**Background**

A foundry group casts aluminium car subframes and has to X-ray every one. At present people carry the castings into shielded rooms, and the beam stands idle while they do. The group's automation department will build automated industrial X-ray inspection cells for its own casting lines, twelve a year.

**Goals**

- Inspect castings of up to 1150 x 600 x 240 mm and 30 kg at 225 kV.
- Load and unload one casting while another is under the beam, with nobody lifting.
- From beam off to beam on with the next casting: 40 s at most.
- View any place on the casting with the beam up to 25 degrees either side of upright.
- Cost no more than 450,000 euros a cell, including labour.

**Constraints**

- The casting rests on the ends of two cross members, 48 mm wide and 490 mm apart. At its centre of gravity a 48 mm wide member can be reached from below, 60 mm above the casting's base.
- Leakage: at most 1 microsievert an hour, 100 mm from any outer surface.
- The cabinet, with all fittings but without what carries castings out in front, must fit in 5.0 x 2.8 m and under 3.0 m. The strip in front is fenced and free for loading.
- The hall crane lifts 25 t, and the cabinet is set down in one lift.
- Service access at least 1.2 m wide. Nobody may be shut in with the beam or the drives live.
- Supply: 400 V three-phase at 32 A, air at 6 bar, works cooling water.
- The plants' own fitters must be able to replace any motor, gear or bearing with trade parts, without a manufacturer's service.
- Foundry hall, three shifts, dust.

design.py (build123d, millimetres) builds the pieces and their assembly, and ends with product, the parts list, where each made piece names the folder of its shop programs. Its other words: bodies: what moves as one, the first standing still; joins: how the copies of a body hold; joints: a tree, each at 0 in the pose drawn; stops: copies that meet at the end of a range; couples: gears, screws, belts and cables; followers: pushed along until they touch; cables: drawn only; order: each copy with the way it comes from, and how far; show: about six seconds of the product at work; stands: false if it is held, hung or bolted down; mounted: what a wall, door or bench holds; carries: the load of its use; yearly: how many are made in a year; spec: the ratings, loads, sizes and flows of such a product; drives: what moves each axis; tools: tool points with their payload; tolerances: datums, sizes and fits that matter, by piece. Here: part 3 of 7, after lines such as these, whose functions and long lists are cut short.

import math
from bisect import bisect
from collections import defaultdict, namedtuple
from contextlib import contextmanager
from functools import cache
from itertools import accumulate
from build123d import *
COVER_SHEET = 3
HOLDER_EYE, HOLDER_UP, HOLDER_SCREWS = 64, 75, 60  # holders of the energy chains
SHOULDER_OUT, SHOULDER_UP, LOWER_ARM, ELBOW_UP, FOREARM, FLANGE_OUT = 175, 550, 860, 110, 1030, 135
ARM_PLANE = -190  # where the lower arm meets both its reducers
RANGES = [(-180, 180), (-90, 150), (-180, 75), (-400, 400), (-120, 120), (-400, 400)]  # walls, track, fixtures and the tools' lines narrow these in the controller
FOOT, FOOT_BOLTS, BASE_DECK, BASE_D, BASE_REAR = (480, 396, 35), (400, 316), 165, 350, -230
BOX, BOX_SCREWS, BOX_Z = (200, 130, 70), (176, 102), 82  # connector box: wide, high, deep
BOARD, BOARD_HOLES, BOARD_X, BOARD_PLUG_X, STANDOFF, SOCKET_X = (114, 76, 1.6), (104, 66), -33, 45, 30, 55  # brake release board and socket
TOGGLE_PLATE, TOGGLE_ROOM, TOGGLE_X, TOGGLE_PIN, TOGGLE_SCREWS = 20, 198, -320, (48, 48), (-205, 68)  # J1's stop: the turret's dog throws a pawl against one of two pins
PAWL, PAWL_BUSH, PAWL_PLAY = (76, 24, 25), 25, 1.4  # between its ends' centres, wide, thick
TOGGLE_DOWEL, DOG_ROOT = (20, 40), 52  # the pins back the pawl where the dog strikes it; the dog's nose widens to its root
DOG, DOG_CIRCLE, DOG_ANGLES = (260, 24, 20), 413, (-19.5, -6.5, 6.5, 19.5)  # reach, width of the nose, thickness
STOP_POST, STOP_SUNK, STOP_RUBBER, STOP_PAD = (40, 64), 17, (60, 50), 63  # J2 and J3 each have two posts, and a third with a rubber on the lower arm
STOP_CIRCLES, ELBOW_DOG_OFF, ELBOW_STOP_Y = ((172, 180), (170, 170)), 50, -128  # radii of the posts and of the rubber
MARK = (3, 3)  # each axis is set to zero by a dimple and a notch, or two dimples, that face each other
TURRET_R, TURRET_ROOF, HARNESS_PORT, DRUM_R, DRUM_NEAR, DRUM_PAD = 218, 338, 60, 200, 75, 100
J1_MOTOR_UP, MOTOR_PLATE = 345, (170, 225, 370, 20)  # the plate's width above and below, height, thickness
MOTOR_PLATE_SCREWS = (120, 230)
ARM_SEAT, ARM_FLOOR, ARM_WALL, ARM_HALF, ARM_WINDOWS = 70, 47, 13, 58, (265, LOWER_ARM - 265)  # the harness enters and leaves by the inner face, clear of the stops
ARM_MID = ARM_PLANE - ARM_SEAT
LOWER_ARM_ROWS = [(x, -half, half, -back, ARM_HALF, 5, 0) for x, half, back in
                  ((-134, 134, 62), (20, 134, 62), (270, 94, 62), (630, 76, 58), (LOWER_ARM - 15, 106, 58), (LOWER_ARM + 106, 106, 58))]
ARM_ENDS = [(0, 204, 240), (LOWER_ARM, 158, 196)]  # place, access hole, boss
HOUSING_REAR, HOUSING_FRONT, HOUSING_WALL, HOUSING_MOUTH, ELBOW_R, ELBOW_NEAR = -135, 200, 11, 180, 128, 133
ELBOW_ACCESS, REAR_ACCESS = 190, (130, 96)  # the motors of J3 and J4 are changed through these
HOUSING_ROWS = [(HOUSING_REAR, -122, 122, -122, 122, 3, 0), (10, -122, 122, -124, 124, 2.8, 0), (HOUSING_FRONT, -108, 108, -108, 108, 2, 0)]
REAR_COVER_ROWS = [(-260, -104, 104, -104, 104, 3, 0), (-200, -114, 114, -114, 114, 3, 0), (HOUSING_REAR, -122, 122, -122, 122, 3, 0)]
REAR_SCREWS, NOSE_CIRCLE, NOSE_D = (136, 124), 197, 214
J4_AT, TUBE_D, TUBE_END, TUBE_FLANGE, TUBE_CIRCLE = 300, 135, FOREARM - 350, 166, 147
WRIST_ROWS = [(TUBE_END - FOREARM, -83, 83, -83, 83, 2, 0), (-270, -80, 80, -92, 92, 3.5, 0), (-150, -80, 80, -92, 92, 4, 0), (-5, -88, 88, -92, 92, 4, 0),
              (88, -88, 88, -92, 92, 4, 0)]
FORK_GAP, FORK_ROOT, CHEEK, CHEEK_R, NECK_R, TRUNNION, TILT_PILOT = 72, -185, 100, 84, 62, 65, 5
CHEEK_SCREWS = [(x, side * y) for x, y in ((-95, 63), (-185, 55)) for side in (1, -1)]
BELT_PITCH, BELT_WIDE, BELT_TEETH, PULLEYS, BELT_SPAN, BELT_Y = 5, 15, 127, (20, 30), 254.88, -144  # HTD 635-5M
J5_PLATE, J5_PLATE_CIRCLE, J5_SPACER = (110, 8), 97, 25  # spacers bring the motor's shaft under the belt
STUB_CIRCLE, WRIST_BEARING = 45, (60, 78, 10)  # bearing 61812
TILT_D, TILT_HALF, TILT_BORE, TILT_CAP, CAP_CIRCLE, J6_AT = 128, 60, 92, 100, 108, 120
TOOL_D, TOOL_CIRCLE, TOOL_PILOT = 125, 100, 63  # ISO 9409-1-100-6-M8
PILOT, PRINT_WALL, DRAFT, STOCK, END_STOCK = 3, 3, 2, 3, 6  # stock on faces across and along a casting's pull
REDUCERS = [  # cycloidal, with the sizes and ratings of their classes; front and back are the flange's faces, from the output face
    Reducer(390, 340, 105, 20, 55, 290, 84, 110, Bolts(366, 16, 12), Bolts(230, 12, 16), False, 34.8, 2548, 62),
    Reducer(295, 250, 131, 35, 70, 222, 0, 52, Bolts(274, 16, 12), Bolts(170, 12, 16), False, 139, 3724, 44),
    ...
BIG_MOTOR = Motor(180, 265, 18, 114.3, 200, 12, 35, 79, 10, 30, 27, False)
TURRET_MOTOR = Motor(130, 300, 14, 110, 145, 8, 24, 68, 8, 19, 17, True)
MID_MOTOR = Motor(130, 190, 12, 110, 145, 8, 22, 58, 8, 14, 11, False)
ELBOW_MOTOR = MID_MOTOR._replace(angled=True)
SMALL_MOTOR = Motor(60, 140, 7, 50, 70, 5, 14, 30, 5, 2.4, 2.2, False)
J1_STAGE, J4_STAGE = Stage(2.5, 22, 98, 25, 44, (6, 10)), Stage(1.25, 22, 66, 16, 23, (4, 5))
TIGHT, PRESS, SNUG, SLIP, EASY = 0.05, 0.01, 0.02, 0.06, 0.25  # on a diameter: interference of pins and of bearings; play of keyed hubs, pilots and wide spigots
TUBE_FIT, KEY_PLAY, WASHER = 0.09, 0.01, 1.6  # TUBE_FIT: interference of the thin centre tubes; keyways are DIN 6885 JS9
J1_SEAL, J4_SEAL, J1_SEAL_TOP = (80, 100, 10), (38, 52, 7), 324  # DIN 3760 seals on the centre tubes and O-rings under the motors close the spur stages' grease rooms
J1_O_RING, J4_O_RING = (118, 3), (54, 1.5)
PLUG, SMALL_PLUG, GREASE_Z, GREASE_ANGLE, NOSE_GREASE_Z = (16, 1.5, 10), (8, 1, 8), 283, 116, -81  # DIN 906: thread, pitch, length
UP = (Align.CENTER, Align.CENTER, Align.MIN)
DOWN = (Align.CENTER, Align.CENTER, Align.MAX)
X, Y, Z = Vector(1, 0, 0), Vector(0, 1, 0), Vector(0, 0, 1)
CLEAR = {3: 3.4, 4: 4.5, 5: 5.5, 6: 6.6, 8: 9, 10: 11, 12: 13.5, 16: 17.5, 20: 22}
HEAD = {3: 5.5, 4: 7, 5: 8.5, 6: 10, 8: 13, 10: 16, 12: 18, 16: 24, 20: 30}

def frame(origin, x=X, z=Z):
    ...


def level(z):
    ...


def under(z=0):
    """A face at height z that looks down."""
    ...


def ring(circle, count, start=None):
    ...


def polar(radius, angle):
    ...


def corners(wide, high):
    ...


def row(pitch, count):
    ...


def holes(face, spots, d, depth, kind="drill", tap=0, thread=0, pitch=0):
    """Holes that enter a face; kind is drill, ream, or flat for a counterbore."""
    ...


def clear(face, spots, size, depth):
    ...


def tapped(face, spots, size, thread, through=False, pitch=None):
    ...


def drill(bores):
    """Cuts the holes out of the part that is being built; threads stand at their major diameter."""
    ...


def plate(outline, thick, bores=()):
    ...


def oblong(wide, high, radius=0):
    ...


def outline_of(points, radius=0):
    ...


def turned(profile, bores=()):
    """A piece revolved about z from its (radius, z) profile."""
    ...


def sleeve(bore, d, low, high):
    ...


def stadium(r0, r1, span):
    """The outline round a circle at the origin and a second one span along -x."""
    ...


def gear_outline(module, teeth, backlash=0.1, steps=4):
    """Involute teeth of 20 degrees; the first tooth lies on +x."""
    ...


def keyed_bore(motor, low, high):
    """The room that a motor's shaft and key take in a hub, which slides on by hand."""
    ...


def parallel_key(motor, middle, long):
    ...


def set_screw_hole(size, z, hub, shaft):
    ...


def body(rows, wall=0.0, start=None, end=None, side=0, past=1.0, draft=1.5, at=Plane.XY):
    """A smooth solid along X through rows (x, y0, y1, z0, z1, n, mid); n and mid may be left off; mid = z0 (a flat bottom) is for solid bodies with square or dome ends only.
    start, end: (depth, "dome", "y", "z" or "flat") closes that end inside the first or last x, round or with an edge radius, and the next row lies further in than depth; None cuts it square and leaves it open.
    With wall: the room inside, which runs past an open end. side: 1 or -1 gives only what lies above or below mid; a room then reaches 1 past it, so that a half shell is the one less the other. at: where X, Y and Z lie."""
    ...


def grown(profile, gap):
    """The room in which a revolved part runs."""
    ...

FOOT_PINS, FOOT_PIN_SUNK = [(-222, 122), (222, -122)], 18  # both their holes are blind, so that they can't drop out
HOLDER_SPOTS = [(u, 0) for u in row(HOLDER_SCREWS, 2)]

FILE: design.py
# ---------------------------------------------------------------- Servo motors: the flange's face is z = 0, the shaft points up

def rotor_profile(motor):
    shaft, gap, back = motor.shaft / 2, 0.29 * motor.side, 0.06 * motor.long - motor.long
    return [(0, motor.reach), (shaft - 0.6, motor.reach), (shaft, motor.reach - 0.6), (shaft, -0.14 * motor.long), (gap, -0.14 * motor.long), (gap, -0.62 * motor.long),
            (shaft, -0.62 * motor.long), (shaft, -0.68 * motor.long), (gap, -0.68 * motor.long), (gap, -0.71 * motor.long), (shaft, -0.71 * motor.long), (shaft, back),
            (0, back)]


def motor_plug(motor):
    """Where the hybrid cable leaves; z points along it."""
    if motor.side < 100:
        return frame((0, 16, -motor.long - 12), X, -Z)
    if motor.angled:
        return Pos(0, motor.side / 2 + 8, 36 - motor.long)  # an angled plug
    return frame((0, motor.side / 2 + 14, 24 - motor.long), X, Y)


def motor_stator(motor):
    side, neck = motor.side, 0.8 * motor.long
    with BuildPart() as stator:
        if motor.round:
            Cylinder(0.6 * side, motor.long, align=DOWN)
            fillet(stator.edges().sort_by(Axis.Z)[0], 12)
        else:
            extrude(oblong(side, side, 0.1 * side), amount=-neck)
            Cylinder(0.44 * side, motor.long, align=DOWN)  # brake and encoder
        with Locations(level(-motor.lip)):
            with PolarLocations(motor.circle / 2 + motor.screw, 4, 45):
                Box(2 * motor.screw + HEAD[motor.screw] + 3, HEAD[motor.screw] + 3, motor.long, align=DOWN, mode=Mode.SUBTRACT)
        extrude(oblong(side, side, 0.1 * side), amount=-motor.lip)
        Cylinder((motor.pilot - SLIP) / 2, PILOT, align=UP)
        with Locations(motor_plug(motor)):
            Cylinder(0.1 * side + 5, 0.2 * side + 2, align=DOWN)
        add(grown(rotor_profile(motor), 0.05), mode=Mode.SUBTRACT)
        drill(clear(level(0), ring(motor.circle, 4), motor.screw, motor.lip))
    return stator.part


def motor_rotor(motor):
    with BuildPart() as rotor:
        add([turned(rotor_profile(motor)), parallel_key(motor, 0.62 * motor.reach, 0.6 * motor.reach)])
    return rotor.part


def make_shoulder_motor():
    return motor_stator(BIG_MOTOR)


def make_shoulder_motor_rotor():
    return motor_rotor(BIG_MOTOR)


def make_turret_motor():
    return motor_stator(TURRET_MOTOR)


def make_turret_motor_rotor():
    return motor_rotor(TURRET_MOTOR)


def make_elbow_motor():
    return motor_stator(ELBOW_MOTOR)


def make_elbow_motor_rotor():
    return motor_rotor(MID_MOTOR)


def make_axis_motor():
    return motor_stator(MID_MOTOR)


def make_axis_motor_rotor():
    return motor_rotor(MID_MOTOR)


def make_wrist_motor():
    return motor_stator(SMALL_MOTOR)


def make_wrist_motor_rotor():
    return motor_rotor(SMALL_MOTOR)


# ---------------------------------------------------------------- Reducers: the output face is z = 0, the input enters from below

def centres(stage):
    return stage.module * (stage.pinion + stage.wheel) / 2


# Each reducer in the link that holds its case, and in the link that its carrier is screwed to.
CASE_AT = [under(BASE_DECK), frame((SHOULDER_OUT, ARM_PLANE, SHOULDER_UP), X, -Y), frame((0, ARM_PLANE, 0), X, -Y),
           frame((J4_AT, 0, ELBOW_UP), Z, X), frame((0, -TRUNNION, 0), X, Y), frame((J6_AT, 0, 0), Z, X)]
CARRIER_AT = [under(BASE_DECK), frame((0, ARM_PLANE, 0), X, -Y), frame((0, ARM_PLANE, LOWER_ARM), X, -Y),
              frame((J4_AT - FOREARM, 0, 0), Z, X), frame((0, -TRUNNION, 0), X, Y), frame((J6_AT, 0, 0), Z, X)]
J1, J2, J3, J4, J5, J6 = REDUCERS
NOSE_BACK, J6_BACK = -J4.long - 44, TILT_HALF - J6_AT - 4
MOTOR_AT = [CASE_AT[0] * Pos(-centres(J1_STAGE), 0, BASE_DECK - J1_MOTOR_UP) * Rot(0, 0, 180),
            CASE_AT[1] * level(ARM_PLANE - DRUM_PAD - MOTOR_PLATE[3]) * Rot(0, 0, 90),
            CASE_AT[2] * level(-J3.long - J3.adapter),
            CASE_AT[3] * Pos(centres(J4_STAGE), 0, NOSE_BACK) * Rot(0, 0, 90),
            frame((-BELT_SPAN, -CHEEK - J5_SPACER, 0), X, -Y),
            CASE_AT[5] * level(J6_BACK)]
J1_WHEEL_Z, J4_WHEEL_Z = -J1.long - 5 - J1_STAGE.face, -J4.long - 5 - J4_STAGE.face
J5_PULLEY_Z, PULLEY_WIDE = BELT_Y + TRUNNION, BELT_WIDE + 5


def spots(bolts):
    return ring(bolts.circle, bolts.count)


def carrier_profile(r):
    body, race, mid = (r.carrier - SLIP) / 2, r.carrier / 2 + 3, -r.long / 2
    return [(r.bore / 2, 0), (body - 0.8, 0), (body, -0.8), (body, mid + 6), (race, mid + 6), (race, mid - 6), (body, mid - 6), (body, -r.long), (r.bore / 2, -r.long)]


def input_profile(r, end):
    shaft, race = r.shaft / 2, r.shaft / 2 + 4
    return [(r.bore / 2, -12), (shaft, -12), (shaft, -18), (race, -18), (race, -26), (shaft, -26), (shaft, end), (r.bore / 2, end)]


def carrier_holes(r):
    size = r.out_screws.size
    if r.through:
        return clear(level(0), spots(r.out_screws), size, r.long) + holes(under(-r.long), spots(r.out_screws), HEAD[size] + 1, size + 2)
    return tapped(level(0), spots(r.out_screws), size, 2 * size + 2)


ADAPTER_HOLES = tapped(under(-J3.long - J3.adapter), ring(MID_MOTOR.circle, 4), 8, J3.adapter - 1, True)  # the elbow's reducer is sold with a motor flange


def reducer_case(r):
    flange, body = r.flange / 2, (r.body - SLIP) / 2
    with BuildPart() as case:
        add(turned([(0, -r.nose), (body - 0.8, -r.nose), (body, -r.nose - 0.8), (body, -r.front), (flange, -r.front), (flange, -r.back), (body, -r.back), (body, 1 - r.long),
                    (body - 1, -r.long), (0, -r.long)]))
        add(grown(carrier_profile(r._replace(bore=0)), 0.05), mode=Mode.SUBTRACT)
        if not r.through or r.bore:  # the zero notch; J5's case is out of sight
            with Locations((flange, 0, 3 - r.back), (body, 0, 1 - r.front)):
                Box(2, 1.5, r.back, align=UP, mode=Mode.SUBTRACT)
        if r.adapter:
            add(turned([(MID_MOTOR.pilot / 2, -r.long - 1), (body - 8, -r.long - 1), (body - 8, 3 - r.long), (body - 1, 3 - r.long), (body - 1, -r.long - r.adapter),
                        (MID_MOTOR.pilot / 2, -r.long - r.adapter)]))
            drill(ADAPTER_HOLES)
        drill(clear(level(-r.front), spots(r.case_screws), r.case_screws.size, r.back - r.front))
    return case.part


def reducer_carrier(r):
    with BuildPart() as carrier:
        add(turned(carrier_profile(r)))
        add(grown(input_profile(r._replace(bore=0), -r.long), 0.05), mode=Mode.SUBTRACT)
        drill(carrier_holes(r))
    return carrier.part


def input_gear(r, motor, flange):
    """The reducer's input gear, with its hub on the shaft of a motor whose flange lies at that z."""
    with BuildPart() as gear:
        add(turned(input_profile(r, flange + 6)))
        add(keyed_bore(motor, flange, flange + motor.reach + 2), mode=Mode.SUBTRACT)
    return gear.part


def centre_gear(r, stage, low):
    with BuildPart() as gear:
        with Locations(level(low)):
            add(plate(gear_outline(stage.module, stage.wheel, steps=2), stage.face))
        add(turned(input_profile(r, low + 1)))
        Cylinder(r.bore / 2, 4 * r.long, mode=Mode.SUBTRACT)
    return gear.part


def make_j1_reducer_case():
    return reducer_case(J1)


def make_j1_reducer_carrier():
    return reducer_carrier(J1)


def make_j1_reducer_input():
    return centre_gear(J1, J1_STAGE, J1_WHEEL_Z)


def make_j2_reducer_case():
    return reducer_case(J2)


def make_j2_reducer_carrier():
    return reducer_carrier(J2)


def make_j2_reducer_input():
    return input_gear(J2, BIG_MOTOR, ARM_PLANE - DRUM_PAD - MOTOR_PLATE[3])


def make_j3_reducer_case():
    return reducer_case(J3)


def make_j3_reducer_carrier():
    return reducer_carrier(J3)


def make_j3_reducer_input():
    return input_gear(J3, MID_MOTOR, -J3.long - J3.adapter)


def make_j4_reducer_case():
    return reducer_case(J4)


def make_j4_reducer_carrier():
    return reducer_carrier(J4)


def make_j4_reducer_input():
    return centre_gear(J4, J4_STAGE, J4_WHEEL_Z)


def make_j5_reducer_case():
    return reducer_case(J5)


def make_j5_reducer_carrier():
    return reducer_carrier(J5)


J5_SHAFT = SMALL_MOTOR._replace(shaft=J5.shaft)


def make_j5_reducer_input():
    with BuildPart() as shaft:
        add([turned(input_profile(J5, J5_PULLEY_Z - PULLEY_WIDE / 2)), parallel_key(J5_SHAFT, J5_PULLEY_Z, 16)])
    return shaft.part


def make_j6_reducer_case():
    return reducer_case(J6)


def make_j6_reducer_carrier():
    return reducer_carrier(J6)


def make_j6_reducer_input():
    return input_gear(J6, SMALL_MOTOR, J6_BACK)


def centre_tube_profile(r, low):
    """It is pressed into a hollow reducer's carrier, keeps the harness off the fast centre gear, and runs in a seal."""
    bore, fit = r.bore / 2, (r.bore + TUBE_FIT) / 2
    return [(bore - 3, low), (bore - 2, low + 2.5), (bore - 2, -14), (fit, -11), (fit, 0), (bore + 2, 0), (bore + 2, 2), (bore - 3, 2), (bore - 4, 1), (bore - 4, low)]


J1_CENTRE_TUBE_PROFILE, J4_CENTRE_TUBE_PROFILE = centre_tube_profile(J1, BASE_DECK - J1_SEAL_TOP + 1), centre_tube_profile(J4, NOSE_BACK - 2)


def make_j1_centre_tube():
    return turned(J1_CENTRE_TUBE_PROFILE)

def make_j4_centre_tube():
    return turned(J4_CENTRE_TUBE_PROFILE)


def shaft_seal(shaft, d, wide):
    """Its air side lies on z = 0."""
    r, rim = shaft / 2, d / 2 + 0.1
    return turned([(r + 0.22 * wide, 0), (rim - 0.6, 0), (rim, 1), (rim, wide), (rim - 2, wide), (rim - 2, 0.28 * wide), (r + 0.36 * wide, 0.28 * wide), (r + 0.36 * wide, 0.95 * wide),
                   (r + 0.23 * wide, 0.95 * wide), (r - 0.2, 0.72 * wide), (r + 0.2 * wide, 0.28 * wide)])


def make_j1_seal():
    return shaft_seal(*J1_SEAL)


def make_j4_seal():
    return shaft_seal(*J4_SEAL)


def make_o_ring(bore, cord):
    with BuildPart() as o_ring:
        Torus((bore + cord) / 2, cord / 2)
    return o_ring.part


def o_ring_groove(bore, cord):
    """Bore, diameter and depth; it squeezes the cord by 23%."""
    return bore - cord / 3, bore + 7 * cord / 3, round(0.765 * cord, 2)


def groove_in(face, o_ring):
    bore, d, deep = o_ring_groove(*o_ring)
    return face * sleeve(bore, d, -deep, 1)


def taper_plug(size, _, long):
    with BuildPart() as plug:
        Cylinder(size / 2, long, align=DOWN)
        with BuildSketch():
            RegularPolygon(size / 4, 6, major_radius=False)
        extrude(amount=-long / 2, mode=Mode.SUBTRACT)
    return plug.part


def make_large_plug():
    return taper_plug(*PLUG)


def make_small_plug():
    return taper_plug(*SMALL_PLUG)


GREASE_NIPPLE_D = 8  # thread, major diameter
GREASE_NIPPLE_DEEP = 5.5  # length of the thread
GREASE_NIPPLE_AF = 9  # hexagon, across flats
GREASE_NIPPLE_BODY = 3  # height of the hexagon
GREASE_NIPPLE_ANGLE = 0  # the head's lean from the thread's axis
GREASE_NIPPLE_Z = 3  # height at which the head's axis leaves the thread's
GREASE_NIPPLE_OUT = 0  # along the head's axis to its foot
GREASE_NIPPLE_HEAD = 6.5  # diameter of the head's bead, which the coupler grips


def make_grease_nipple_nipple():
    lean = math.radians(GREASE_NIPPLE_ANGLE)
    along = (math.sin(lean), 0, math.cos(lean))
    with BuildPart() as nipple:
        Cylinder(GREASE_NIPPLE_D / 2, GREASE_NIPPLE_DEEP, align=(Align.CENTER, Align.CENTER, Align.MAX))
        chamfer(nipple.edges().group_by(Axis.Z)[0], 0.6)
        with BuildSketch():
            RegularPolygon(GREASE_NIPPLE_AF / 2, 6, major_radius=False, rotation=30)  # a flat faces +x
        extrude(amount=GREASE_NIPPLE_BODY)
        with BuildSketch(Plane(origin=(0, 0, GREASE_NIPPLE_Z), x_dir=(along[2], 0, -along[0]), z_dir=(0, -1, 0))):  # half the head
            f = GREASE_NIPPLE_OUT
            Polygon((0, 0), (3, 0), (3, f), (2.45, f + 1.4), (2.45, f + 2.8), (GREASE_NIPPLE_HEAD / 2, f + 3.8), (GREASE_NIPPLE_HEAD / 2, f + 4.9), (1.6, f + 7.5), (0, f + 7.5), align=None)
        revolve(axis=Axis((0, 0, GREASE_NIPPLE_Z), along))
        with Locations(Plane(origin=(0, 0, GREASE_NIPPLE_Z), x_dir=(along[2], 0, -along[0]), z_dir=along).offset(GREASE_NIPPLE_OUT + 7.5)):
            Cylinder(1, 1, mode=Mode.SUBTRACT)
            with Locations((0, 0, -0.9)):
                Sphere(0.9)  # the ball that closes it
        with Locations((0, 0, -GREASE_NIPPLE_DEEP)):
            Cylinder(1.25, GREASE_NIPPLE_DEEP + GREASE_NIPPLE_Z, align=(Align.CENTER, Align.CENTER, Align.MIN), mode=Mode.SUBTRACT)
    return nipple.part


def radial(radius, angle, z):
    """A face that looks away from the z axis."""
    return Rot(0, 0, angle) * frame((radius, 0, z), Y, X)


def grease_port(face, plug, deep):
    """A tapped hole through to the grease room."""
    size, pitch, long = plug
    return [b._replace(depth=deep) for b in tapped(face, [(0, 0)], size, long + 3, pitch=pitch)]


def zero_mark(face):
    return holes(face * level(2), [(0, 0)], MARK[0], MARK[1] + 2)


# Pinions stand on their motors' flanges: the hub's end, and where the teeth start and end.
J1_PINION = (9, 23, J1_MOTOR_UP - BASE_DECK + J1_WHEEL_Z + J1_STAGE.face)
J4_PINION = (7, 20, J4_WHEEL_Z + J4_STAGE.face - NOSE_BACK)
J1_PINION_HOLES, J4_PINION_HOLES = (set_screw_hole(stage.set_screw[0], sum(span[:2]) / 2, stage.hub, motor.shaft)
                                    for stage, motor, span in ((J1_STAGE, TURRET_MOTOR, J1_PINION), (J4_STAGE, SMALL_MOTOR, J4_PINION)))


def pinion(stage, motor, span, bores):
    low, shoulder, high = span
    with BuildPart() as gear:
        with Locations(level(low)):
            Cylinder(stage.hub / 2, shoulder - low, align=UP)
        with Locations(level(shoulder)):
            add(plate(gear_outline(stage.module, stage.pinion), high - shoulder))
        add(keyed_bore(motor, low, high), mode=Mode.SUBTRACT)
        drill(bores)
    return gear.part


def make_j1_pinion():
    return pinion(J1_STAGE, TURRET_MOTOR, J1_PINION, J1_PINION_HOLES)


def make_j4_pinion():
    return pinion(J4_STAGE, SMALL_MOTOR, J4_PINION, J4_PINION_HOLES)


def pitch_radius(teeth):
    return teeth * BELT_PITCH / (2 * math.pi)


MOTOR_PULLEY_Z = -BELT_Y - CHEEK - J5_SPACER
MOTOR_PULLEY_HOLES = set_screw_hole(4, MOTOR_PULLEY_Z, 2 * pitch_radius(PULLEYS[0]), SMALL_MOTOR.shaft)
REDUCER_PULLEY_HOLES = set_screw_hole(4, J5_PULLEY_Z, 2 * pitch_radius(PULLEYS[1]), J5.shaft)


def pulley(teeth, shaft, middle, flanged, bores):
    """An HTD 5M pulley with a keyed bore and a set screw's hole; the belt slides on over the one without flanges."""
    tip = pitch_radius(teeth) - 0.572
    with BuildPart() as wheel:
        with BuildSketch(Plane.XY.offset(middle)):
            Circle(tip)
            with PolarLocations(tip, teeth):
                SlotOverall(4.4, 3.1, mode=Mode.SUBTRACT)
        extrude(amount=PULLEY_WIDE / 2 - 1.5 * flanged, both=True)
        if flanged:
            with Locations(*[level(middle + z) for z in row(PULLEY_WIDE - 1.5, 2)]):
                Cylinder(tip + 2.5, 1.5)
        add(keyed_bore(shaft, middle - 50, middle + 50), mode=Mode.SUBTRACT)
        drill(bores)
    return wheel.part


def make_motor_pulley():
    return pulley(PULLEYS[0], SMALL_MOTOR, MOTOR_PULLEY_Z, True, MOTOR_PULLEY_HOLES)


def make_reducer_pulley():
    return pulley(PULLEYS[1], J5_SHAFT, J5_PULLEY_Z, False, REDUCER_PULLEY_HOLES)


def make_wrist_belt():
    """Drawn from its back down to the land between its teeth."""
    small, large = (pitch_radius(n) for n in PULLEYS)
    with BuildPart() as belt:
        with BuildSketch():
            add(stadium(large + 1.17, small + 1.17, BELT_SPAN))
            add(stadium(large - 0.56, small - 0.56, BELT_SPAN), mode=Mode.SUBTRACT)
        extrude(amount=BELT_WIDE / 2, both=True)
    return belt.part


# ---------------------------------------------------------------- Castings: skin, less core, less seats and holes

# A machined seat: all within d above the face is cut away, up to high. The middle within inner is hollow; a pilot is a finished bore.
Seat = namedtuple("Seat", "face d inner high pilot")


def facing(face, d, inner=0, high=END_STOCK + 1):
    return Seat(face, d, inner, high, False)


def pilot(face, d, depth, inner=0):
    return Seat(face * level(-depth), d, inner, depth, True)


def casting(skin, core, seats, bores):
    with BuildPart() as part:
        add(skin)
        add(core, mode=Mode.SUBTRACT)
        for seat in seats:
            with Locations(seat.face):
                Cylinder(seat.d / 2, seat.high, align=UP, mode=Mode.SUBTRACT)
            if seat.pilot:
                with Locations(seat.face * level(seat.high)):
                    Cone(seat.d / 2 - 0.5, seat.d / 2 + 0.6, 1.1, align=DOWN, mode=Mode.SUBTRACT)  # lead-in
        drill(bores)
    return part.part


def boss(d, low, high):
    """A round with draft, d across at its end high."""
    return turned([(0, low), (d / 2 + abs(high - low) * math.tan(math.radians(DRAFT)), low), (d / 2, high), (0, high)])


def core_print(d, low, high):
    """A round core that lies in the parting; its end at high is coned."""
    back = math.copysign(0.04 * d, high - low)
    return turned([(0, low), (d / 2, low), (d / 2, high - back), (0, high)])


def slab(outline, high, radius=0):
    """The outline drawn up (or down) with draft, its far edge rounded."""
    with BuildPart() as part:
        extrude(outline, amount=abs(high), dir=Z * math.copysign(1, high), taper=DRAFT)
        if radius:
            fillet(part.edges().group_by(Axis.Z)[-1 if high > 0 else 0], radius)
    return part.part


def end_draft(face, d):
    """The stock on a face that lies along the pull falls away from the parting."""
    with Locations(*[face * level(END_STOCK) * Rot(side * 1.1, 0, 0) for side in (1, -1)]):
        Cylinder(d / 2, 2 * END_STOCK, align=UP, mode=Mode.SUBTRACT)


def with_stock(rows, start=True, end=True):
    return [(rows[0][0] - END_STOCK * start, *rows[0][1:]), *rows[1:-1], (rows[-1][0] + END_STOCK * end, *rows[-1][1:])]


SIDEWAYS = frame((0, 0, 0), X, Y)  # z along a link's y

# Base
BOX_FACE = Pos(BASE_REAR, 0, 0) * Rot(0, DRAFT, 0) * frame((0, 0, BOX_Z + 18), -Y, -X)
BASE_UNDER, BASE_TOP_FACE = BASE_DECK - 25, level(BASE_DECK + PILOT)
TOGGLE_SPOTS = [(TOGGLE_SCREWS[0], side * TOGGLE_SCREWS[1]) for side in (1, -1)]
BASE_SEATS = [facing(under(), 640, 280, STOCK + 1),
              facing(BASE_TOP_FACE, J1.flange + 10, 70, STOCK + 2), pilot(BASE_TOP_FACE, J1.carrier, PILOT, 70),  # faced wherever the reducer's screw heads pass
              *[facing(BASE_TOP_FACE * Pos(BASE_REAR + 40, y), 140, 0, STOCK + 2) for y in (-55, 55)],
              *[facing(Pos(x, y, FOOT[2]), 54, 0, STOCK + 1) for x, y in corners(*FOOT_BOLTS)]]
BOARD_SPOTS = [(BOARD_X + u, v) for u, v in corners(*BOARD_HOLES)]
DECK_DRAINS, JACK_SCREWS = ring(150, 4), corners(280, 340)  # they hold the base for milling too
BASE_SPOT_FACES = holes(under(BASE_UNDER - STOCK - 1), spots(J1.out_screws), 27, STOCK + 1, "flat")
BASE_DRAINS = holes(level(BASE_DECK + PILOT + STOCK), DECK_DRAINS, 6.8, BASE_DECK - BASE_UNDER + PILOT + 2 * STOCK)
BASE_JACKS = tapped(level(FOOT[2] - 2), JACK_SCREWS, 8, FOOT[2] - 2, True)
BASE_HOLES = (clear(level(BASE_DECK), spots(J1.out_screws), 16, 25) + clear(level(FOOT[2]), corners(*FOOT_BOLTS), 20, FOOT[2])
              + holes(under(), [(x, -y) for x, y in FOOT_PINS], 12, FOOT_PIN_SUNK + 2, "ream")
              + tapped(BOX_FACE, corners(*BOX_SCREWS), 5, 10) + tapped(BOX_FACE, BOARD_SPOTS, 3, 7) + holes(BOX_FACE, [(SOCKET_X, 0)], 50, 24, "flat")
              + tapped(BASE_TOP_FACE, TOGGLE_SPOTS, 12, 21) + zero_mark(radial(BASE_D / 2 - 5, 0, BASE_DECK - 5)))


@cache
def base_skin():
    with BuildPart() as skin:
        with Locations(level(-STOCK)):
            add(slab(oblong(*FOOT[:2], 40), FOOT[2] + STOCK - 2, 5))
        add(boss(BASE_D - 10, 0, BASE_DECK + PILOT + STOCK))
        with Locations((BASE_REAR + 60, 0, 0)):
            add(slab(oblong(120, BOX[0] + 14, 8), BASE_DECK + 7))
        with Locations(*corners(*FOOT_BOLTS)):
            add(boss(46, 10, FOOT[2] + STOCK))
        for turn in (-20, 20):
            with BuildSketch(Rot(0, 0, turn) * Pos(150, 0, 30), mode=Mode.PRIVATE) as root:
                Rectangle(86, 18, align=(Align.MIN, Align.CENTER))
            with BuildSketch(Rot(0, 0, turn) * Pos(150, 0, 140), mode=Mode.PRIVATE) as tip:
                Rectangle(15, 12, align=(Align.MIN, Align.CENTER))
            loft([root.sketch, tip.sketch])  # ribs
        with Locations(level(BASE_DECK + 7)):
            Box(600, 600, 20, align=UP, mode=Mode.SUBTRACT)
    return skin.part


@cache
def base_core():
    with BuildPart() as core:
        with Locations(level(-STOCK)):
            for high in (BASE_UNDER, -45):
                add(slab(Face(Wire.make_circle(BASE_D / 2 - 18)), high, 12 * (high > 0)))
                with Locations((BASE_REAR + 16 + 70, 0, 0)):
                    add(slab(oblong(140, 170, 14), high, 8 * (high > 0)))
        add(boss(J1.bore + 8, BASE_UNDER - 10, BASE_DECK + 45))
    return core.part


def make_arm_base():
    return casting(base_skin(), base_core(), BASE_SEATS, BASE_SPOT_FACES + BASE_DRAINS + BASE_JACKS + BASE_HOLES)


TOGGLE_PINS, TOGGLE_SUNK = [(TOGGLE_X + TOGGLE_PIN[0], side * TOGGLE_PIN[1]) for side in (1, -1)], 13
TOGGLE_PLATE_HOLES = (clear(level(TOGGLE_PLATE), TOGGLE_SPOTS, 12, TOGGLE_PLATE) + holes(level(TOGGLE_PLATE), TOGGLE_SPOTS, 20, TOGGLE_SUNK, "flat")
                      + holes(level(TOGGLE_PLATE), TOGGLE_PINS, TOGGLE_DOWEL[0], TOGGLE_PLATE, "ream") + tapped(level(TOGGLE_PLATE), [(TOGGLE_X, 0)], 12, TOGGLE_PLATE, True))
PAWL_THROW = round(math.degrees(math.atan2(*TOGGLE_PIN[::-1]) - math.asin((PAWL[1] + TOGGLE_DOWEL[0]) / 2 / math.hypot(*TOGGLE_PIN))), 2)
TOGGLE_PAWL_HOLES = holes(level(PAWL[2]), [(0, 0)], PAWL_BUSH, PAWL[2], "ream")
BUSH_R, BUSH_NECK = (PAWL_BUSH - SLIP) / 2, PAWL[2] + PAWL_PLAY
TOGGLE_BUSH_PROFILE = [(CLEAR[12] / 2, 0), (BUSH_R - 0.5, 0), (BUSH_R, 0.5), (BUSH_R, BUSH_NECK), (17, BUSH_NECK), (17, BUSH_NECK + 3), (16, BUSH_NECK + 4), (CLEAR[12] / 2, BUSH_NECK + 4)]
DOG_SPOTS = [polar(DOG_CIRCLE / 2, angle) for angle in DOG_ANGLES]
TURRET_DOG_HOLES = clear(level(DOG[2]), DOG_SPOTS, 10, DOG[2])
STOP_POST_PROFILE = [(CLEAR[16] / 2, 0), (STOP_POST[0] / 2, 0), (STOP_POST[0] / 2, STOP_POST[1] - 1), (STOP_POST[0] / 2 - 1, STOP_POST[1]), (13, STOP_POST[1]),
                     (13, STOP_POST[1] - STOP_SUNK), (CLEAR[16] / 2, STOP_POST[1] - STOP_SUNK)]


def make_toggle_plate():
    half = [(40 - TOGGLE_ROOM, 90), (BASE_REAR - 10, 90), (TOGGLE_X - 28, 28)]
    with BuildPart() as part:
        with BuildSketch():
            add(outline_of(half + [(x, -y) for x, y in half[::-1]], 10))
            Circle(TOGGLE_ROOM, mode=Mode.SUBTRACT)
        extrude(amount=TOGGLE_PLATE)
        drill(TOGGLE_PLATE_HOLES)
    return part.part


def make_toggle_pawl():
    long, wide, thick = PAWL
    with BuildPart() as pawl:
        with BuildSketch():
            Circle(PAWL_BUSH - 3)
            with Locations((long / 2, 0)):
                SlotCenterToCenter(long, wide)
        extrude(amount=thick)
        drill(TOGGLE_PAWL_HOLES)
    return pawl.part


def make_toggle_bush():
    return turned(TOGGLE_BUSH_PROFILE)


def make_turret_dog():
    reach, wide, thick = DOG
    with BuildPart() as dog:
        with BuildSketch():
            Circle(TURRET_R + 4)
            add(outline_of([(TURRET_R - 8, -DOG_ROOT / 2), (reach, -wide / 2), (reach, wide / 2), (TURRET_R - 8, DOG_ROOT / 2)], 3))
            Circle(J1.flange / 2 + 1.5, mode=Mode.SUBTRACT)
            add(outline_of([(0, 0), *(polar(2 * reach, side * (DOG_ANGLES[-1] + 4)) for side in (-1, 1))]), mode=Mode.INTERSECT)
        extrude(amount=thick)
        drill(TURRET_DOG_HOLES)
    return dog.part


def make_stop_post():
    return turned(STOP_POST_PROFILE)


def make_stop_rubber():
    return sleeve(STOP_POST[0] - 0.6, STOP_RUBBER[0], 0, STOP_RUBBER[1])


def stop_angles(k, dog):
    """Where the two posts of J2 or J3 stand, so that the rubber, which sweeps from one angle to the other, meets them at the range's ends."""
    (post, rubber), reach = STOP_CIRCLES[k - 1], (STOP_POST[0] + STOP_RUBBER[0]) / 2
    apart = math.degrees(math.acos((post ** 2 + rubber ** 2 - reach ** 2) / (2 * post * rubber)))
    return min(dog) - apart, max(dog) + apart


# Turret
TURRET_LOW = BASE_DECK + J1.back
DRUM_FAR = ARM_PLANE + J2.back
PAD_FACE = frame((SHOULDER_OUT, DRUM_PAD, SHOULDER_UP), -X, Y)
J1_MOTOR_FACE = Pos(-centres(J1_STAGE), 0, J1_MOTOR_UP)
PLATE_PINS = [(0, v) for v in row(250, 2)]
SHOULDER_STOPS = [CASE_AT[1] * Pos(*polar(STOP_CIRCLES[0][0], 90 - angle), -J2.back) for angle in stop_angles(1, RANGES[1])]
GREASE_FACES = [radial(TURRET_R - 1.5, side * GREASE_ANGLE, GREASE_Z) for side in (1, -1)]  # plug and nipple
DRUM_PLUGS = [polar(130, angle) for angle in (140, 180, 220)]
TURRET_SEATS = [facing(under(TURRET_LOW), 2 * TURRET_R + 6, J1.body - 12), pilot(under(TURRET_LOW), J1.body, J1.long - J1.back + 1, J1.body - 12),
                facing(J1_MOTOR_FACE, 182, 96), pilot(J1_MOTOR_FACE, TURRET_MOTOR.pilot, 8, 96),
                facing(CASE_AT[1] * level(-J2.back), 2 * DRUM_R, J2.body - 14, STOCK + 1), pilot(CASE_AT[1] * level(-J2.back), J2.body, 30, J2.body - 14),
                facing(PAD_FACE, 300, 124, STOCK + 1), pilot(under(J1_SEAL_TOP - J1_SEAL[2] - 3), J1_SEAL[1], J1_SEAL[2] + 3, HARNESS_PORT - 4)]
TURRET_HOLES = (tapped(CASE_AT[0] * level(-J1.back), spots(J1.case_screws), 12, 24) + tapped(J1_MOTOR_FACE, ring(TURRET_MOTOR.circle, 4), 8, 18)
                + tapped(CASE_AT[1] * level(-J2.back), spots(J2.case_screws), 12, 25, True) + tapped(PAD_FACE, corners(*MOTOR_PLATE_SCREWS), 10, 18)
                + holes(PAD_FACE, PLATE_PINS, 10, 14, "ream") + tapped(under(TURRET_LOW), DOG_SPOTS, 10, 23)
                + [b._replace(depth=90) for face in SHOULDER_STOPS for b in tapped(face, [(0, 0)], 16, 32)]
                + grease_port(GREASE_FACES[0], PLUG, 55) + grease_port(GREASE_FACES[1], SMALL_PLUG, 55)
                + [b._replace(depth=48) for b in tapped(PAD_FACE, DRUM_PLUGS, PLUG[0], PLUG[2] + 3, pitch=PLUG[1])])


def shoulder_outline(radius, rear, front, low):
    """The shoulder's disc, run down into the turret's foot; it is drawn with y down."""
    centre = Vector(SHOULDER_OUT, SHOULDER_UP)

    def touch(x, side):
        reach = Vector(x, low) - centre
        return centre + Vector(*polar(radius, math.degrees(math.atan2(reach.Y, reach.X) + side * math.acos(radius / reach.length))))

    flip = lambda p: (p.X, -p.Y)
    with BuildSketch() as outline:
        with BuildLine():
            Polyline(flip(touch(front, 1)), (front, -low), (rear, -low), flip(touch(rear, -1)))
            ThreePointArc(flip(touch(rear, -1)), (SHOULDER_OUT, -SHOULDER_UP - radius), flip(touch(front, 1)))
        make_face()
    return outline.sketch


def pillow(outline, near, far, near_radius, far_radius):
    with BuildPart() as part:
        add([slab(outline, near, near_radius), slab(outline, far, far_radius)])
    return part.part


@cache
def turret_skin():
    low = TURRET_LOW - END_STOCK
    with BuildPart() as skin:
        with BuildSketch(Plane.XZ) as foot:
            add(outline_of([(0, low), (TURRET_R, low), (TURRET_R - 3, TURRET_ROOF - 10), (0, TURRET_ROOF)]))
            fillet(foot.vertices().sort_by(Axis.X)[-2], 34)
        revolve(axis=Axis.Z)
        with Locations((-centres(J1_STAGE), 0, 0)):
            add(turned([(0, TURRET_LOW + 15), (52, TURRET_LOW + 20), (87, TURRET_ROOF - 42), (87, J1_MOTOR_UP + END_STOCK), (0, J1_MOTOR_UP + END_STOCK)]))
        end_draft(under(TURRET_LOW), 2 * TURRET_R + 6)
        end_draft(J1_MOTOR_FACE, 180)
        with Locations(SIDEWAYS):
            add(pillow(shoulder_outline(DRUM_R, 66, 186, TURRET_ROOF - 48), DRUM_NEAR, DRUM_FAR - STOCK, 38, 14))
        with Locations(PAD_FACE):
            add(boss(290, -50, STOCK))
    return skin.part


@cache
def turret_core():
    """Two cores: a wall parts the gears' grease room from the shoulder's drum."""
    chamber = J1.body / 2 - 4
    with BuildPart() as core:
        add(turned([(0, TURRET_LOW - 60), (chamber, TURRET_LOW - 52), (chamber, TURRET_ROOF - 42), (chamber - 12, TURRET_ROOF - 30), (0, TURRET_ROOF - 24)]))
        add(core_print(HARNESS_PORT, TURRET_ROOF - 40, TURRET_ROOF + 28))
        with Locations((-centres(J1_STAGE), 0, 0)):
            add(core_print(TURRET_MOTOR.pilot - 8, TURRET_LOW + 50, J1_MOTOR_UP + 45))
        with Locations(SIDEWAYS):
            add(pillow(shoulder_outline(DRUM_R - 19, 66, 198, TURRET_ROOF - 12), DRUM_NEAR - 19, DRUM_FAR + 25, 22, 8))
        with Locations(PAD_FACE):
            add([boss(232, -60, -22), boss(130, -30, 45)])
        with Locations(CASE_AT[1] * level(-J2.back)):
            add(boss(J2.body - 11, -32, 45))
    return core.part


def make_turret():
    return casting(turret_skin(), [turret_core(), groove_in(J1_MOTOR_FACE, J1_O_RING)], TURRET_SEATS, TURRET_HOLES)


def make_harness_grommet():
    r = HARNESS_PORT / 2 + 0.3
    return turned([(r - 6, -11), (r, -11), (r, -1), (r + 4, -1), (r + 4, 12), (r, 12), (r - 6, 2)])


# Lower arm: x runs from the shoulder to the elbow, z faces the reducers.
LOWER_ARM_AT = frame((0, ARM_MID, 0), Z, Y)
ARM_BACK, ARM_HOLDER = -66, Pos(LOWER_ARM / 2 + 60, 0, 0) * under(-64)
DISH, DISH_FLOOR = 84, ARM_SEAT - 6  # the middle of each reducer's seat is relieved
ARM_VENT_SPOTS = [(x + u, 0) for x, *_ in ARM_ENDS for u in row(36, 2)]  # they hold the arm for milling too
ARM_VENTS = holes(level(DISH_FLOOR), ARM_VENT_SPOTS, 6.8, DISH_FLOOR - ARM_FLOOR + 3)
CAP_SPOTS = [ring((access + d) / 2, 4) for _, access, d in ARM_ENDS]
ARM_REDUCERS = list(zip(ARM_ENDS, (J2, J3), CARRIER_AT[1:3]))
LOWER_ARM_SEATS = [seat for (x, access, d), r, _ in ARM_REDUCERS for seat in (
    facing(Pos(x, 0, ARM_SEAT + PILOT), d + 6, DISH - 4, STOCK + 1), pilot(Pos(x, 0, ARM_SEAT + PILOT), r.carrier, PILOT, DISH - 4),
    facing(Pos(x, 0, 0) * under(ARM_BACK), d + 6, access - 6, STOCK + 1), facing(Pos(x, 0, 0) * under(ARM_FLOOR), access - 4, DISH - 10, 12))] + [facing(ARM_HOLDER, 104,
        0, STOCK + 1)]
LOWER_ARM_HOLES = [b for (x, access, d), r, at in ARM_REDUCERS for b in (
    clear(LOWER_ARM_AT.inverse() * at * under(), spots(r.out_screws), r.out_screws.size, ARM_SEAT - ARM_FLOOR)
        + tapped(Pos(x, 0, 0) * under(ARM_BACK), ring((access + d) / 2, 4), 5, 9))]
LOWER_ARM_HOLES += tapped(ARM_HOLDER, HOLDER_SPOTS, 8, 20, True)
ELBOW_DOG = math.degrees(math.asin(ELBOW_DOG_OFF / STOP_CIRCLES[1][1]))  # from the arm's middle line
ARM_STOPS = [Pos(STOP_CIRCLES[0][1], 0, STOP_PAD), Pos(LOWER_ARM, 0, STOP_PAD) * Pos(*polar(STOP_CIRCLES[1][1], 180 - ELBOW_DOG))]
STOP_PAD_THICK = 26
LOWER_ARM_SEATS += [facing(face, STOP_POST[0] + 16, 0, STOCK + 1) for face in ARM_STOPS]
LOWER_ARM_HOLES += [b for face in ARM_STOPS for b in tapped(face, [(0, 0)], 16, STOP_PAD_THICK, True)]
LOWER_ARM_HOLES += [b for x, _, d in ARM_ENDS for b in zero_mark(Pos(x, 0) * radial(d / 2, 90, ARM_SEAT - 3))]
LOWER_ARM_ENDS = dict(start=(-LOWER_ARM_ROWS[0][0], "z"), end=(LOWER_ARM_ROWS[-1][0] - LOWER_ARM, "z"))


@cache
def lower_arm_skin():
    with BuildPart() as skin:
        add(body(LOWER_ARM_ROWS, **LOWER_ARM_ENDS))
        for x, _, d in ARM_ENDS:
            with Locations((x, 0, 0)):
                add([boss(d, 10, ARM_SEAT + PILOT + STOCK), boss(d, -10, ARM_BACK - STOCK)])
                add(boss(DISH, ARM_SEAT + 10, DISH_FLOOR), mode=Mode.SUBTRACT)
        with Locations(ARM_HOLDER * level(-20)):
            add(slab(oblong(HOLDER_SCREWS + 26, 36, 12), 20 + STOCK))
        with Locations(*ARM_STOPS):
            add(boss(STOP_POST[0] + 6, -20, STOCK))
    return skin.part


@cache
def lower_arm_core():
    with BuildPart() as core:
        add(body(LOWER_ARM_ROWS, ARM_WALL, **LOWER_ARM_ENDS))
        for x, access, _ in ARM_ENDS:
            with Locations((x, 0, 0)):
                add([boss(access - 3, -10, ARM_BACK - 40), boss(DISH, 0, ARM_FLOOR + 2)])
        with Locations(*[(x, 0, 0) for x in ARM_WINDOWS]):
            add(boss(HARNESS_PORT - 2.6, 20, ARM_HALF + 32))
        with Locations(*ARM_STOPS):
            add(boss(STOP_POST[0] - 6, 0, -STOP_PAD_THICK), mode=Mode.SUBTRACT)
    return core.part


def make_lower_arm():
    return casting(lower_arm_skin(), lower_arm_core(), LOWER_ARM_SEATS, ARM_VENTS + LOWER_ARM_HOLES)


def arm_cap(d, where):
    return plate(Face(Wire.make_circle(d / 2 - 1)), COVER_SHEET, clear(level(COVER_SHEET), where, 5, COVER_SHEET))


def make_large_cap():
    return arm_cap(ARM_ENDS[0][2], CAP_SPOTS[0])


def make_small_cap():
    return arm_cap(ARM_ENDS[1][2], CAP_SPOTS[1])


# Arm housing: its origin is the elbow.
HOUSING_PLANE = Plane(frame((0, 0, ELBOW_UP), X, Y))
ELBOW_FACE, HOUSING_HOLDER = CASE_AT[2] * level(-J3.back), Pos(-20, 0, ELBOW_UP + 127)
FRONT_FACE, REAR_FACE = frame((HOUSING_FRONT, 0, ELBOW_UP), Z, X), frame((HOUSING_REAR, 0, ELBOW_UP), Z, -X)
ACCESS_FACE, ELBOW_LIP, ACCESS_LIP = SIDEWAYS * level(ELBOW_NEAR), 30, 14
ELBOW_STOPS = [frame((0, ELBOW_STOP_Y, 0), X, -Y) * Pos(*polar(STOP_CIRCLES[1][0], 90 - angle)) for angle in stop_angles(2, [180 - ELBOW_DOG - limit for limit in RANGES[2]])]
EQUIPMENT_FACE, EQUIPMENT_SPOTS = frame((-20, 126, ELBOW_UP + 55), X, Y), [(u, 0) for u in row(50, 2)]  # bosses for the user's equipment
ARM_HOUSING_SEATS = [facing(ELBOW_FACE, 2 * ELBOW_R, J3.body - 14, STOCK + 1), pilot(ELBOW_FACE, J3.body, ELBOW_LIP + 1, J3.body - 14),
                     facing(FRONT_FACE, 230, HOUSING_MOUTH - 14), pilot(FRONT_FACE, HOUSING_MOUTH, 26, HOUSING_MOUTH - 14), facing(REAR_FACE, 300, REAR_ACCESS[0] - 6),
                     facing(ACCESS_FACE, 2 * ELBOW_R, ELBOW_ACCESS - 6, STOCK + 1), *[facing(face, STOP_POST[0] + 12, 0, STOCK + 1) for face in ELBOW_STOPS]]
ARM_HOUSING_HOLES = (tapped(ELBOW_FACE, spots(J3.case_screws), 10, 20) + tapped(FRONT_FACE, ring(NOSE_CIRCLE, 10), 6, 16)
                     + tapped(REAR_FACE, corners(*REAR_SCREWS), 5, 14, True)
                     + tapped(HOUSING_HOLDER, HOLDER_SPOTS, 8, 20, True) + tapped(ACCESS_FACE, CAP_SPOTS[0], 5, 9)
                     + [b for face in ELBOW_STOPS for b in tapped(face, [(0, 0)], 16, 26)] + tapped(EQUIPMENT_FACE, EQUIPMENT_SPOTS, 8, 22, True))


@cache
def arm_housing_skin():
    with BuildPart() as skin:
        add(body(with_stock(HOUSING_ROWS), at=HOUSING_PLANE))
        end_draft(FRONT_FACE, 330)
        end_draft(REAR_FACE, 330)
        with Locations(SIDEWAYS):
            add(pillow(Face(Wire.make_circle(ELBOW_R)), ELBOW_NEAR + STOCK, ARM_PLANE + J3.back - STOCK, 9, 0))
        with Locations(HOUSING_HOLDER):
            add(plate(oblong(HOLDER_SCREWS + 26, 36, 12), -12))
        with Locations(*ELBOW_STOPS):
            add(boss(STOP_POST[0] + 2, -48, STOCK))
        with Locations(*[EQUIPMENT_FACE * Pos(u, v) for u, v in EQUIPMENT_SPOTS]):
            add(boss(22, -16, 0))
    return skin.part


@cache
def arm_housing_core():
    with BuildPart() as core:
        add(body(HOUSING_ROWS, HOUSING_WALL, at=HOUSING_PLANE))
        with Locations((HOUSING_REAR + 14, 0, 0)):
            Box(HOUSING_FRONT - HOUSING_REAR - 38, 800, 800, align=(Align.MIN, Align.CENTER, Align.CENTER), mode=Mode.INTERSECT)
        with Locations(SIDEWAYS):
            add(pillow(Face(Wire.make_circle(ELBOW_R - HOUSING_WALL)), ELBOW_NEAR - ACCESS_LIP, ARM_PLANE + J3.back + 10, 10, 0))
        with Locations(*ELBOW_STOPS):
            add(boss(STOP_POST[0] - 6, 0, -42), mode=Mode.SUBTRACT)
        with Locations(ACCESS_FACE):
            add(boss(ELBOW_ACCESS - 2, -ACCESS_LIP - 12, 36))
        with Locations(ELBOW_FACE):
            add(boss(2 * ELBOW_R, 10, -ELBOW_LIP), mode=Mode.SUBTRACT)
            add(boss(J3.body - 12, -ELBOW_LIP - 4, 40))
        with Locations(FRONT_FACE):
            add(core_print(HOUSING_MOUTH - 7, -40, 60))
        with Locations(REAR_FACE):
            add(core_print(REAR_ACCESS[0], -30, 60))
        with Locations(REAR_FACE * Pos(centres(J4_STAGE), 0)):
            add(core_print(REAR_ACCESS[1], -30, 50))
    return core.part


def make_arm_housing():
    return casting(arm_housing_skin(), arm_housing_core(), ARM_HOUSING_SEATS, ARM_HOUSING_HOLES)


def screw_posts(face, places, size, high):
    """Hollow posts inside a printed cover: a screw seats on 8 mm at the foot of each."""
    with Locations(*[face * Pos(u, v) for u, v in places]):
        Cylinder(HEAD[size] / 2 + 3.5, high, align=UP)
    top = face * level(high + 20)
    drill(clear(top, places, size, high + 20))
    drill(holes(top, places, HEAD[size] + 1.5, high + 12))


COVER_PORT = frame((-195, -130, ELBOW_UP), X, -Y)  # where the harness enters


def make_rear_cover():
    with BuildPart() as cover:
        add(body(REAR_COVER_ROWS, start=(22, "flat"), at=HOUSING_PLANE))
        add(body(REAR_COVER_ROWS, PRINT_WALL + 1, start=(22, "flat"), at=HOUSING_PLANE), mode=Mode.SUBTRACT)
        screw_posts(REAR_FACE, corners(*REAR_SCREWS), 5, HOUSING_REAR - REAR_COVER_ROWS[0][0] - 4)
        drill(holes(COVER_PORT, [(0, 0)], 46, 40))
    return cover.part


# Gear case of J4, J6 motor plate and tool flange: drawn about their reducers' output faces.
NOSE_SEAT, J4_SEAL_LOW = HOUSING_FRONT - J4_AT, NOSE_BACK + 4.5
NOSE_GREASE_FACES = [radial(92, angle, NOSE_GREASE_Z) for angle in (180, 0)]  # plug and nipple
GEAR_CASE_PROFILE = [(J4.bore / 2, NOSE_BACK), ((HOUSING_MOUTH - EASY) / 2 - 1, NOSE_BACK), ((HOUSING_MOUTH - EASY) / 2, NOSE_BACK + 1),
                     ((HOUSING_MOUTH - EASY) / 2, NOSE_SEAT),
                     (NOSE_D / 2, NOSE_SEAT), (NOSE_D / 2, NOSE_SEAT + 10), (NOSE_D / 2 - 2, NOSE_SEAT + 12), (92, NOSE_SEAT + 12), (J4.flange / 2, -J4.back),
                     (J4.body / 2 + 1, -J4.back), (J4.body / 2, -J4.back - 1), (J4.body / 2, NOSE_BACK + 12), (J4_SEAL[1] / 2 + 0.5, NOSE_BACK + 12), (J4_SEAL[1] / 2, NOSE_BACK + 11),
                     (J4_SEAL[1] / 2, J4_SEAL_LOW), (J4.bore / 2, J4_SEAL_LOW)]
J4_MOTOR_FACE = Pos(centres(J4_STAGE), 0, 0) * under(NOSE_BACK)
GEAR_CASE_SEATS = [pilot(J4_MOTOR_FACE, SMALL_MOTOR.pilot, 12.5)]
GEAR_CASE_HOLES = (tapped(level(-J4.back), spots(J4.case_screws), 6, 15) + clear(level(NOSE_SEAT + 12), ring(NOSE_CIRCLE, 10), 6, 12)
                   + tapped(J4_MOTOR_FACE, ring(SMALL_MOTOR.circle, 4), 5, 11) + [b for face in NOSE_GREASE_FACES for b in grease_port(face, SMALL_PLUG, 20)])
J6_SPIGOT = TILT_BORE + 4
J6_MOTOR_PLATE_PROFILE = [(SMALL_MOTOR.pilot / 2, J6_BACK), ((J6_SPIGOT - SLIP) / 2 - 1, J6_BACK), ((J6_SPIGOT - SLIP) / 2, J6_BACK + 1),
                          ((J6_SPIGOT - SLIP) / 2, J6_BACK + 4),
                          (TILT_D / 2, J6_BACK + 4), (TILT_D / 2, -J6.back - 2), (TILT_D / 2 - 2, -J6.back), (J6.body / 2 + 0.5, -J6.back), (J6.body / 2, -J6.back - 0.5),
                          (J6.body / 2, J6_BACK + 13), (SMALL_MOTOR.pilot / 2, J6_BACK + 13)]
J6_MOTOR_PLATE_HOLES = clear(level(-J6.back), spots(J6.case_screws), 5, -J6.back - J6_BACK - 4) + tapped(under(J6_BACK), ring(SMALL_MOTOR.circle, 4), 5, 13, True)
TOOL_THICK = FLANGE_OUT - J6_AT
TOOL_FLANGE_PROFILE = [(15, 0), (J6.carrier / 2, 0), (J6.carrier / 2, -PILOT + 0.5), (J6.carrier / 2 + 0.5, -PILOT), (TOOL_D / 2, -PILOT), (TOOL_D / 2, TOOL_THICK - 1),
                       (TOOL_D / 2 - 1, TOOL_THICK),
                       (TOOL_PILOT / 2 + 0.5, TOOL_THICK), (TOOL_PILOT / 2, TOOL_THICK - 0.5), (TOOL_PILOT / 2, TOOL_THICK - 6), (15, TOOL_THICK - 6)]
TOOL_SPOTS, TOOL_PIN = ring(TOOL_CIRCLE, 6), [(TOOL_CIRCLE / 2, 0)]
TOOL_FLANGE_HOLES = (clear(level(TOOL_THICK), spots(J6.out_screws), 6, TOOL_THICK) + holes(level(TOOL_THICK), spots(J6.out_screws), 11, 7, "flat")
                     + tapped(level(TOOL_THICK), TOOL_SPOTS, 8, TOOL_THICK + PILOT, True) + holes(level(TOOL_THICK), TOOL_PIN, 8, 11, "ream")
                     + zero_mark(radial(TOOL_D / 2, 0, 1)))


def make_gear_case():
    return casting(turned(GEAR_CASE_PROFILE), groove_in(J4_MOTOR_FACE, J4_O_RING), GEAR_CASE_SEATS, GEAR_CASE_HOLES)


def make_j6_motor_plate():
    return turned(J6_MOTOR_PLATE_PROFILE, J6_MOTOR_PLATE_HOLES)


def make_tool_flange():
    return turned(TOOL_FLANGE_PROFILE, TOOL_FLANGE_HOLES)


MOTOR_PLATE_SEATS = [pilot(level(MOTOR_PLATE[3]), BIG_MOTOR.pilot, MOTOR_PLATE[3] + 0.5, BIG_MOTOR.pilot - 4)]

MOTOR_PLATE_HOLES = (tapped(level(MOTOR_PLATE[3]), ring(BIG_MOTOR.circle, 4), 12, MOTOR_PLATE[3], True)
                     + clear(level(MOTOR_PLATE[3]), corners(*MOTOR_PLATE_SCREWS), 10, MOTOR_PLATE[3])
                     + holes(level(MOTOR_PLATE[3]), PLATE_PINS, 10, MOTOR_PLATE[3], "ream"))


def make_motor_plate():
    top, bottom, high, thick = MOTOR_PLATE
    outline = outline_of([(-top / 2, -high / 2 - 20), (bottom - top / 2, -high / 2 - 20), (top / 2, high / 2 - 20), (-top / 2, high / 2 - 20)], 10)
    return casting(plate(outline, thick), [], MOTOR_PLATE_SEATS, MOTOR_PLATE_HOLES)


# Forearm tube: z runs from the J4 reducer to the wrist.
TUBE_LONG, TUBE_LIP, TUBE_NECK, WRIST_MOUTH = TUBE_END - J4_AT, 16, 127, 106
FOREARM_TUBE_SEATS = [facing(under(-PILOT), TUBE_D + 6, 44), pilot(under(-PILOT), J4.carrier, PILOT, 44),
                      facing(level(TUBE_LONG), TUBE_FLANGE + 6, WRIST_MOUTH - 14), pilot(level(TUBE_LONG), WRIST_MOUTH, 6, WRIST_MOUTH - 14)]
FOREARM_TUBE_HOLES = tapped(under(), spots(J4.out_screws), 8, 20) + clear(level(TUBE_LONG), ring(TUBE_CIRCLE, 8), 8, TUBE_LIP) + zero_mark(radial(TUBE_D / 2, 0, 4))


@cache
def forearm_tube_skin():
    with BuildPart() as skin:
        with Locations(level(TUBE_LONG - TUBE_LIP - END_STOCK)):
            Cylinder(TUBE_FLANGE / 2, TUBE_LIP + 2 * END_STOCK, align=UP)
        end_draft(level(TUBE_LONG), TUBE_FLANGE + 10)
        end_draft(under(TUBE_LONG - TUBE_LIP), TUBE_FLANGE + 10)
        add(turned([(0, -PILOT - END_STOCK), (TUBE_D / 2, -PILOT - END_STOCK), (TUBE_D / 2, 200), (TUBE_NECK / 2, TUBE_LONG - 46), (TUBE_NECK / 2, TUBE_LONG),
                    (0, TUBE_LONG)]))
        end_draft(under(-PILOT), TUBE_D + 10)
    return skin.part


@cache
def forearm_tube_core():
    r, mouth = TUBE_D / 2 - 9, WRIST_MOUTH / 2 - 3
    return turned([(0, -62), (26, -60), (26, 22), (r - 12, 28), (r, 42), (r, 200), (r - 4, TUBE_LONG - 46), (mouth, TUBE_LONG - 26), (mouth, TUBE_LONG + 60),
                   (0, TUBE_LONG + 64)])


def make_forearm_tube():
    screw_seat = sleeve(TUBE_NECK + 4, TUBE_FLANGE + 10, TUBE_LONG - TUBE_LIP - END_STOCK - 1, TUBE_LONG - TUBE_LIP)
    return casting(forearm_tube_skin(), [forearm_tube_core(), screw_seat], FOREARM_TUBE_SEATS, FOREARM_TUBE_HOLES)


WRIST_RING_PROFILE = [(45, -5.5), ((WRIST_MOUTH - SLIP) / 2 - 0.6, -5.5), ((WRIST_MOUTH - SLIP) / 2, -4.9), ((WRIST_MOUTH - SLIP) / 2, 4.9),
                      ((WRIST_MOUTH - SLIP) / 2 - 0.6, 5.5), (45, 5.5)]
TOOL_RING_PROFILE = [(25, -6), ((TOOL_PILOT - SLIP) / 2 - 0.6, -6), ((TOOL_PILOT - SLIP) / 2, -5.4), ((TOOL_PILOT - SLIP) / 2, 5), ((TOOL_PILOT - SLIP) / 2 - 0.6, 5.6),
                     (25, 5.6)]


def make_wrist_ring():
    return turned(WRIST_RING_PROFILE)


def make_tool_ring():
    return turned(TOOL_RING_PROFILE)


# Wrist fork: its origin is the wrist's centre.
BELT_FACE, CABLE_FACE, NECK_FACE = frame((0, -CHEEK, 0), X, -Y), frame((0, CHEEK, 0), X, Y), frame((TUBE_END - FOREARM, 0, 0), Z, -X)
MOTOR_SPOT = Pos(-BELT_SPAN, 0, 0)
WRIST_FORK_SEATS = [*[facing(face * Pos(-120, 0, 0), 420, 0, STOCK + 1) for face in (BELT_FACE, CABLE_FACE)],
                    pilot(BELT_FACE, J5.body, CHEEK - FORK_GAP + 1, J5.body - 14), pilot(CABLE_FACE, WRIST_BEARING[1], WRIST_BEARING[2], 60),
                    facing(NECK_FACE, TUBE_FLANGE + 8, WRIST_MOUTH - 14), pilot(NECK_FACE, WRIST_MOUTH, 6, WRIST_MOUTH - 14)]
WRIST_FORK_HOLES = (tapped(BELT_FACE, spots(J5.case_screws), 6, 16) + tapped(BELT_FACE * MOTOR_SPOT, ring(J5_PLATE_CIRCLE, 4, 0), 5, 14)
                    + [b for face in (BELT_FACE, CABLE_FACE) for b in tapped(face, CHEEK_SCREWS, 4, 10)] + tapped(NECK_FACE, ring(TUBE_CIRCLE, 8), 8, 17)
                    + zero_mark(Pos(0, -FORK_GAP - 8, CHEEK_R + 0.5)))


@cache
def wrist_fork_skin():
    with BuildPart() as skin:
        add(body(with_stock(WRIST_ROWS, end=False), end=(WRIST_ROWS[-1][0], "z"), at=Plane(SIDEWAYS)))
        end_draft(NECK_FACE, 240)
        with Locations(BELT_FACE * level(-45), CABLE_FACE * level(-45)):
            add(slab(stadium(CHEEK_R + 1.6, NECK_R + 1.6, BELT_SPAN), 45 + STOCK))
        with Locations(*[face * Pos(-141, 0, STOCK) for face in (BELT_FACE, CABLE_FACE)]):
            add(slab(oblong(102, 96, 22), -21, 6), mode=Mode.SUBTRACT)  # pockets under the covers
    return skin.part


@cache
def wrist_fork_core():
    with BuildPart() as core:
        add(body(WRIST_ROWS[:3], 10, at=Plane(SIDEWAYS)))
        with Locations((FORK_ROOT - 12, 0, 0)):
            Box(125, 400, 400, align=(Align.MAX, Align.CENTER, Align.CENTER), mode=Mode.INTERSECT)
        with Locations(SIDEWAYS * Pos(FORK_ROOT + 150, 0, 0)):
            add(pillow(oblong(300, 240, 20), FORK_GAP, -FORK_GAP, 12, 12))
        with Locations(NECK_FACE):
            add(core_print(WRIST_MOUTH - 6, -45, 60))
        for face, cheek, neck in ((BELT_FACE, J5.body - 10, 82), (CABLE_FACE, 67, 64)):
            with Locations(face):
                add(boss(cheek, -45, 35))
            with Locations(face * MOTOR_SPOT):
                add(boss(neck, -45, 35))
    return core.part


def make_wrist_fork():
    return casting(wrist_fork_skin(), wrist_fork_core(), WRIST_FORK_SEATS, WRIST_FORK_HOLES)


J5_MOTOR_PLATE_HOLES = tapped(level(J5_PLATE[1]), ring(SMALL_MOTOR.circle, 4), 5, J5_PLATE[1], True)
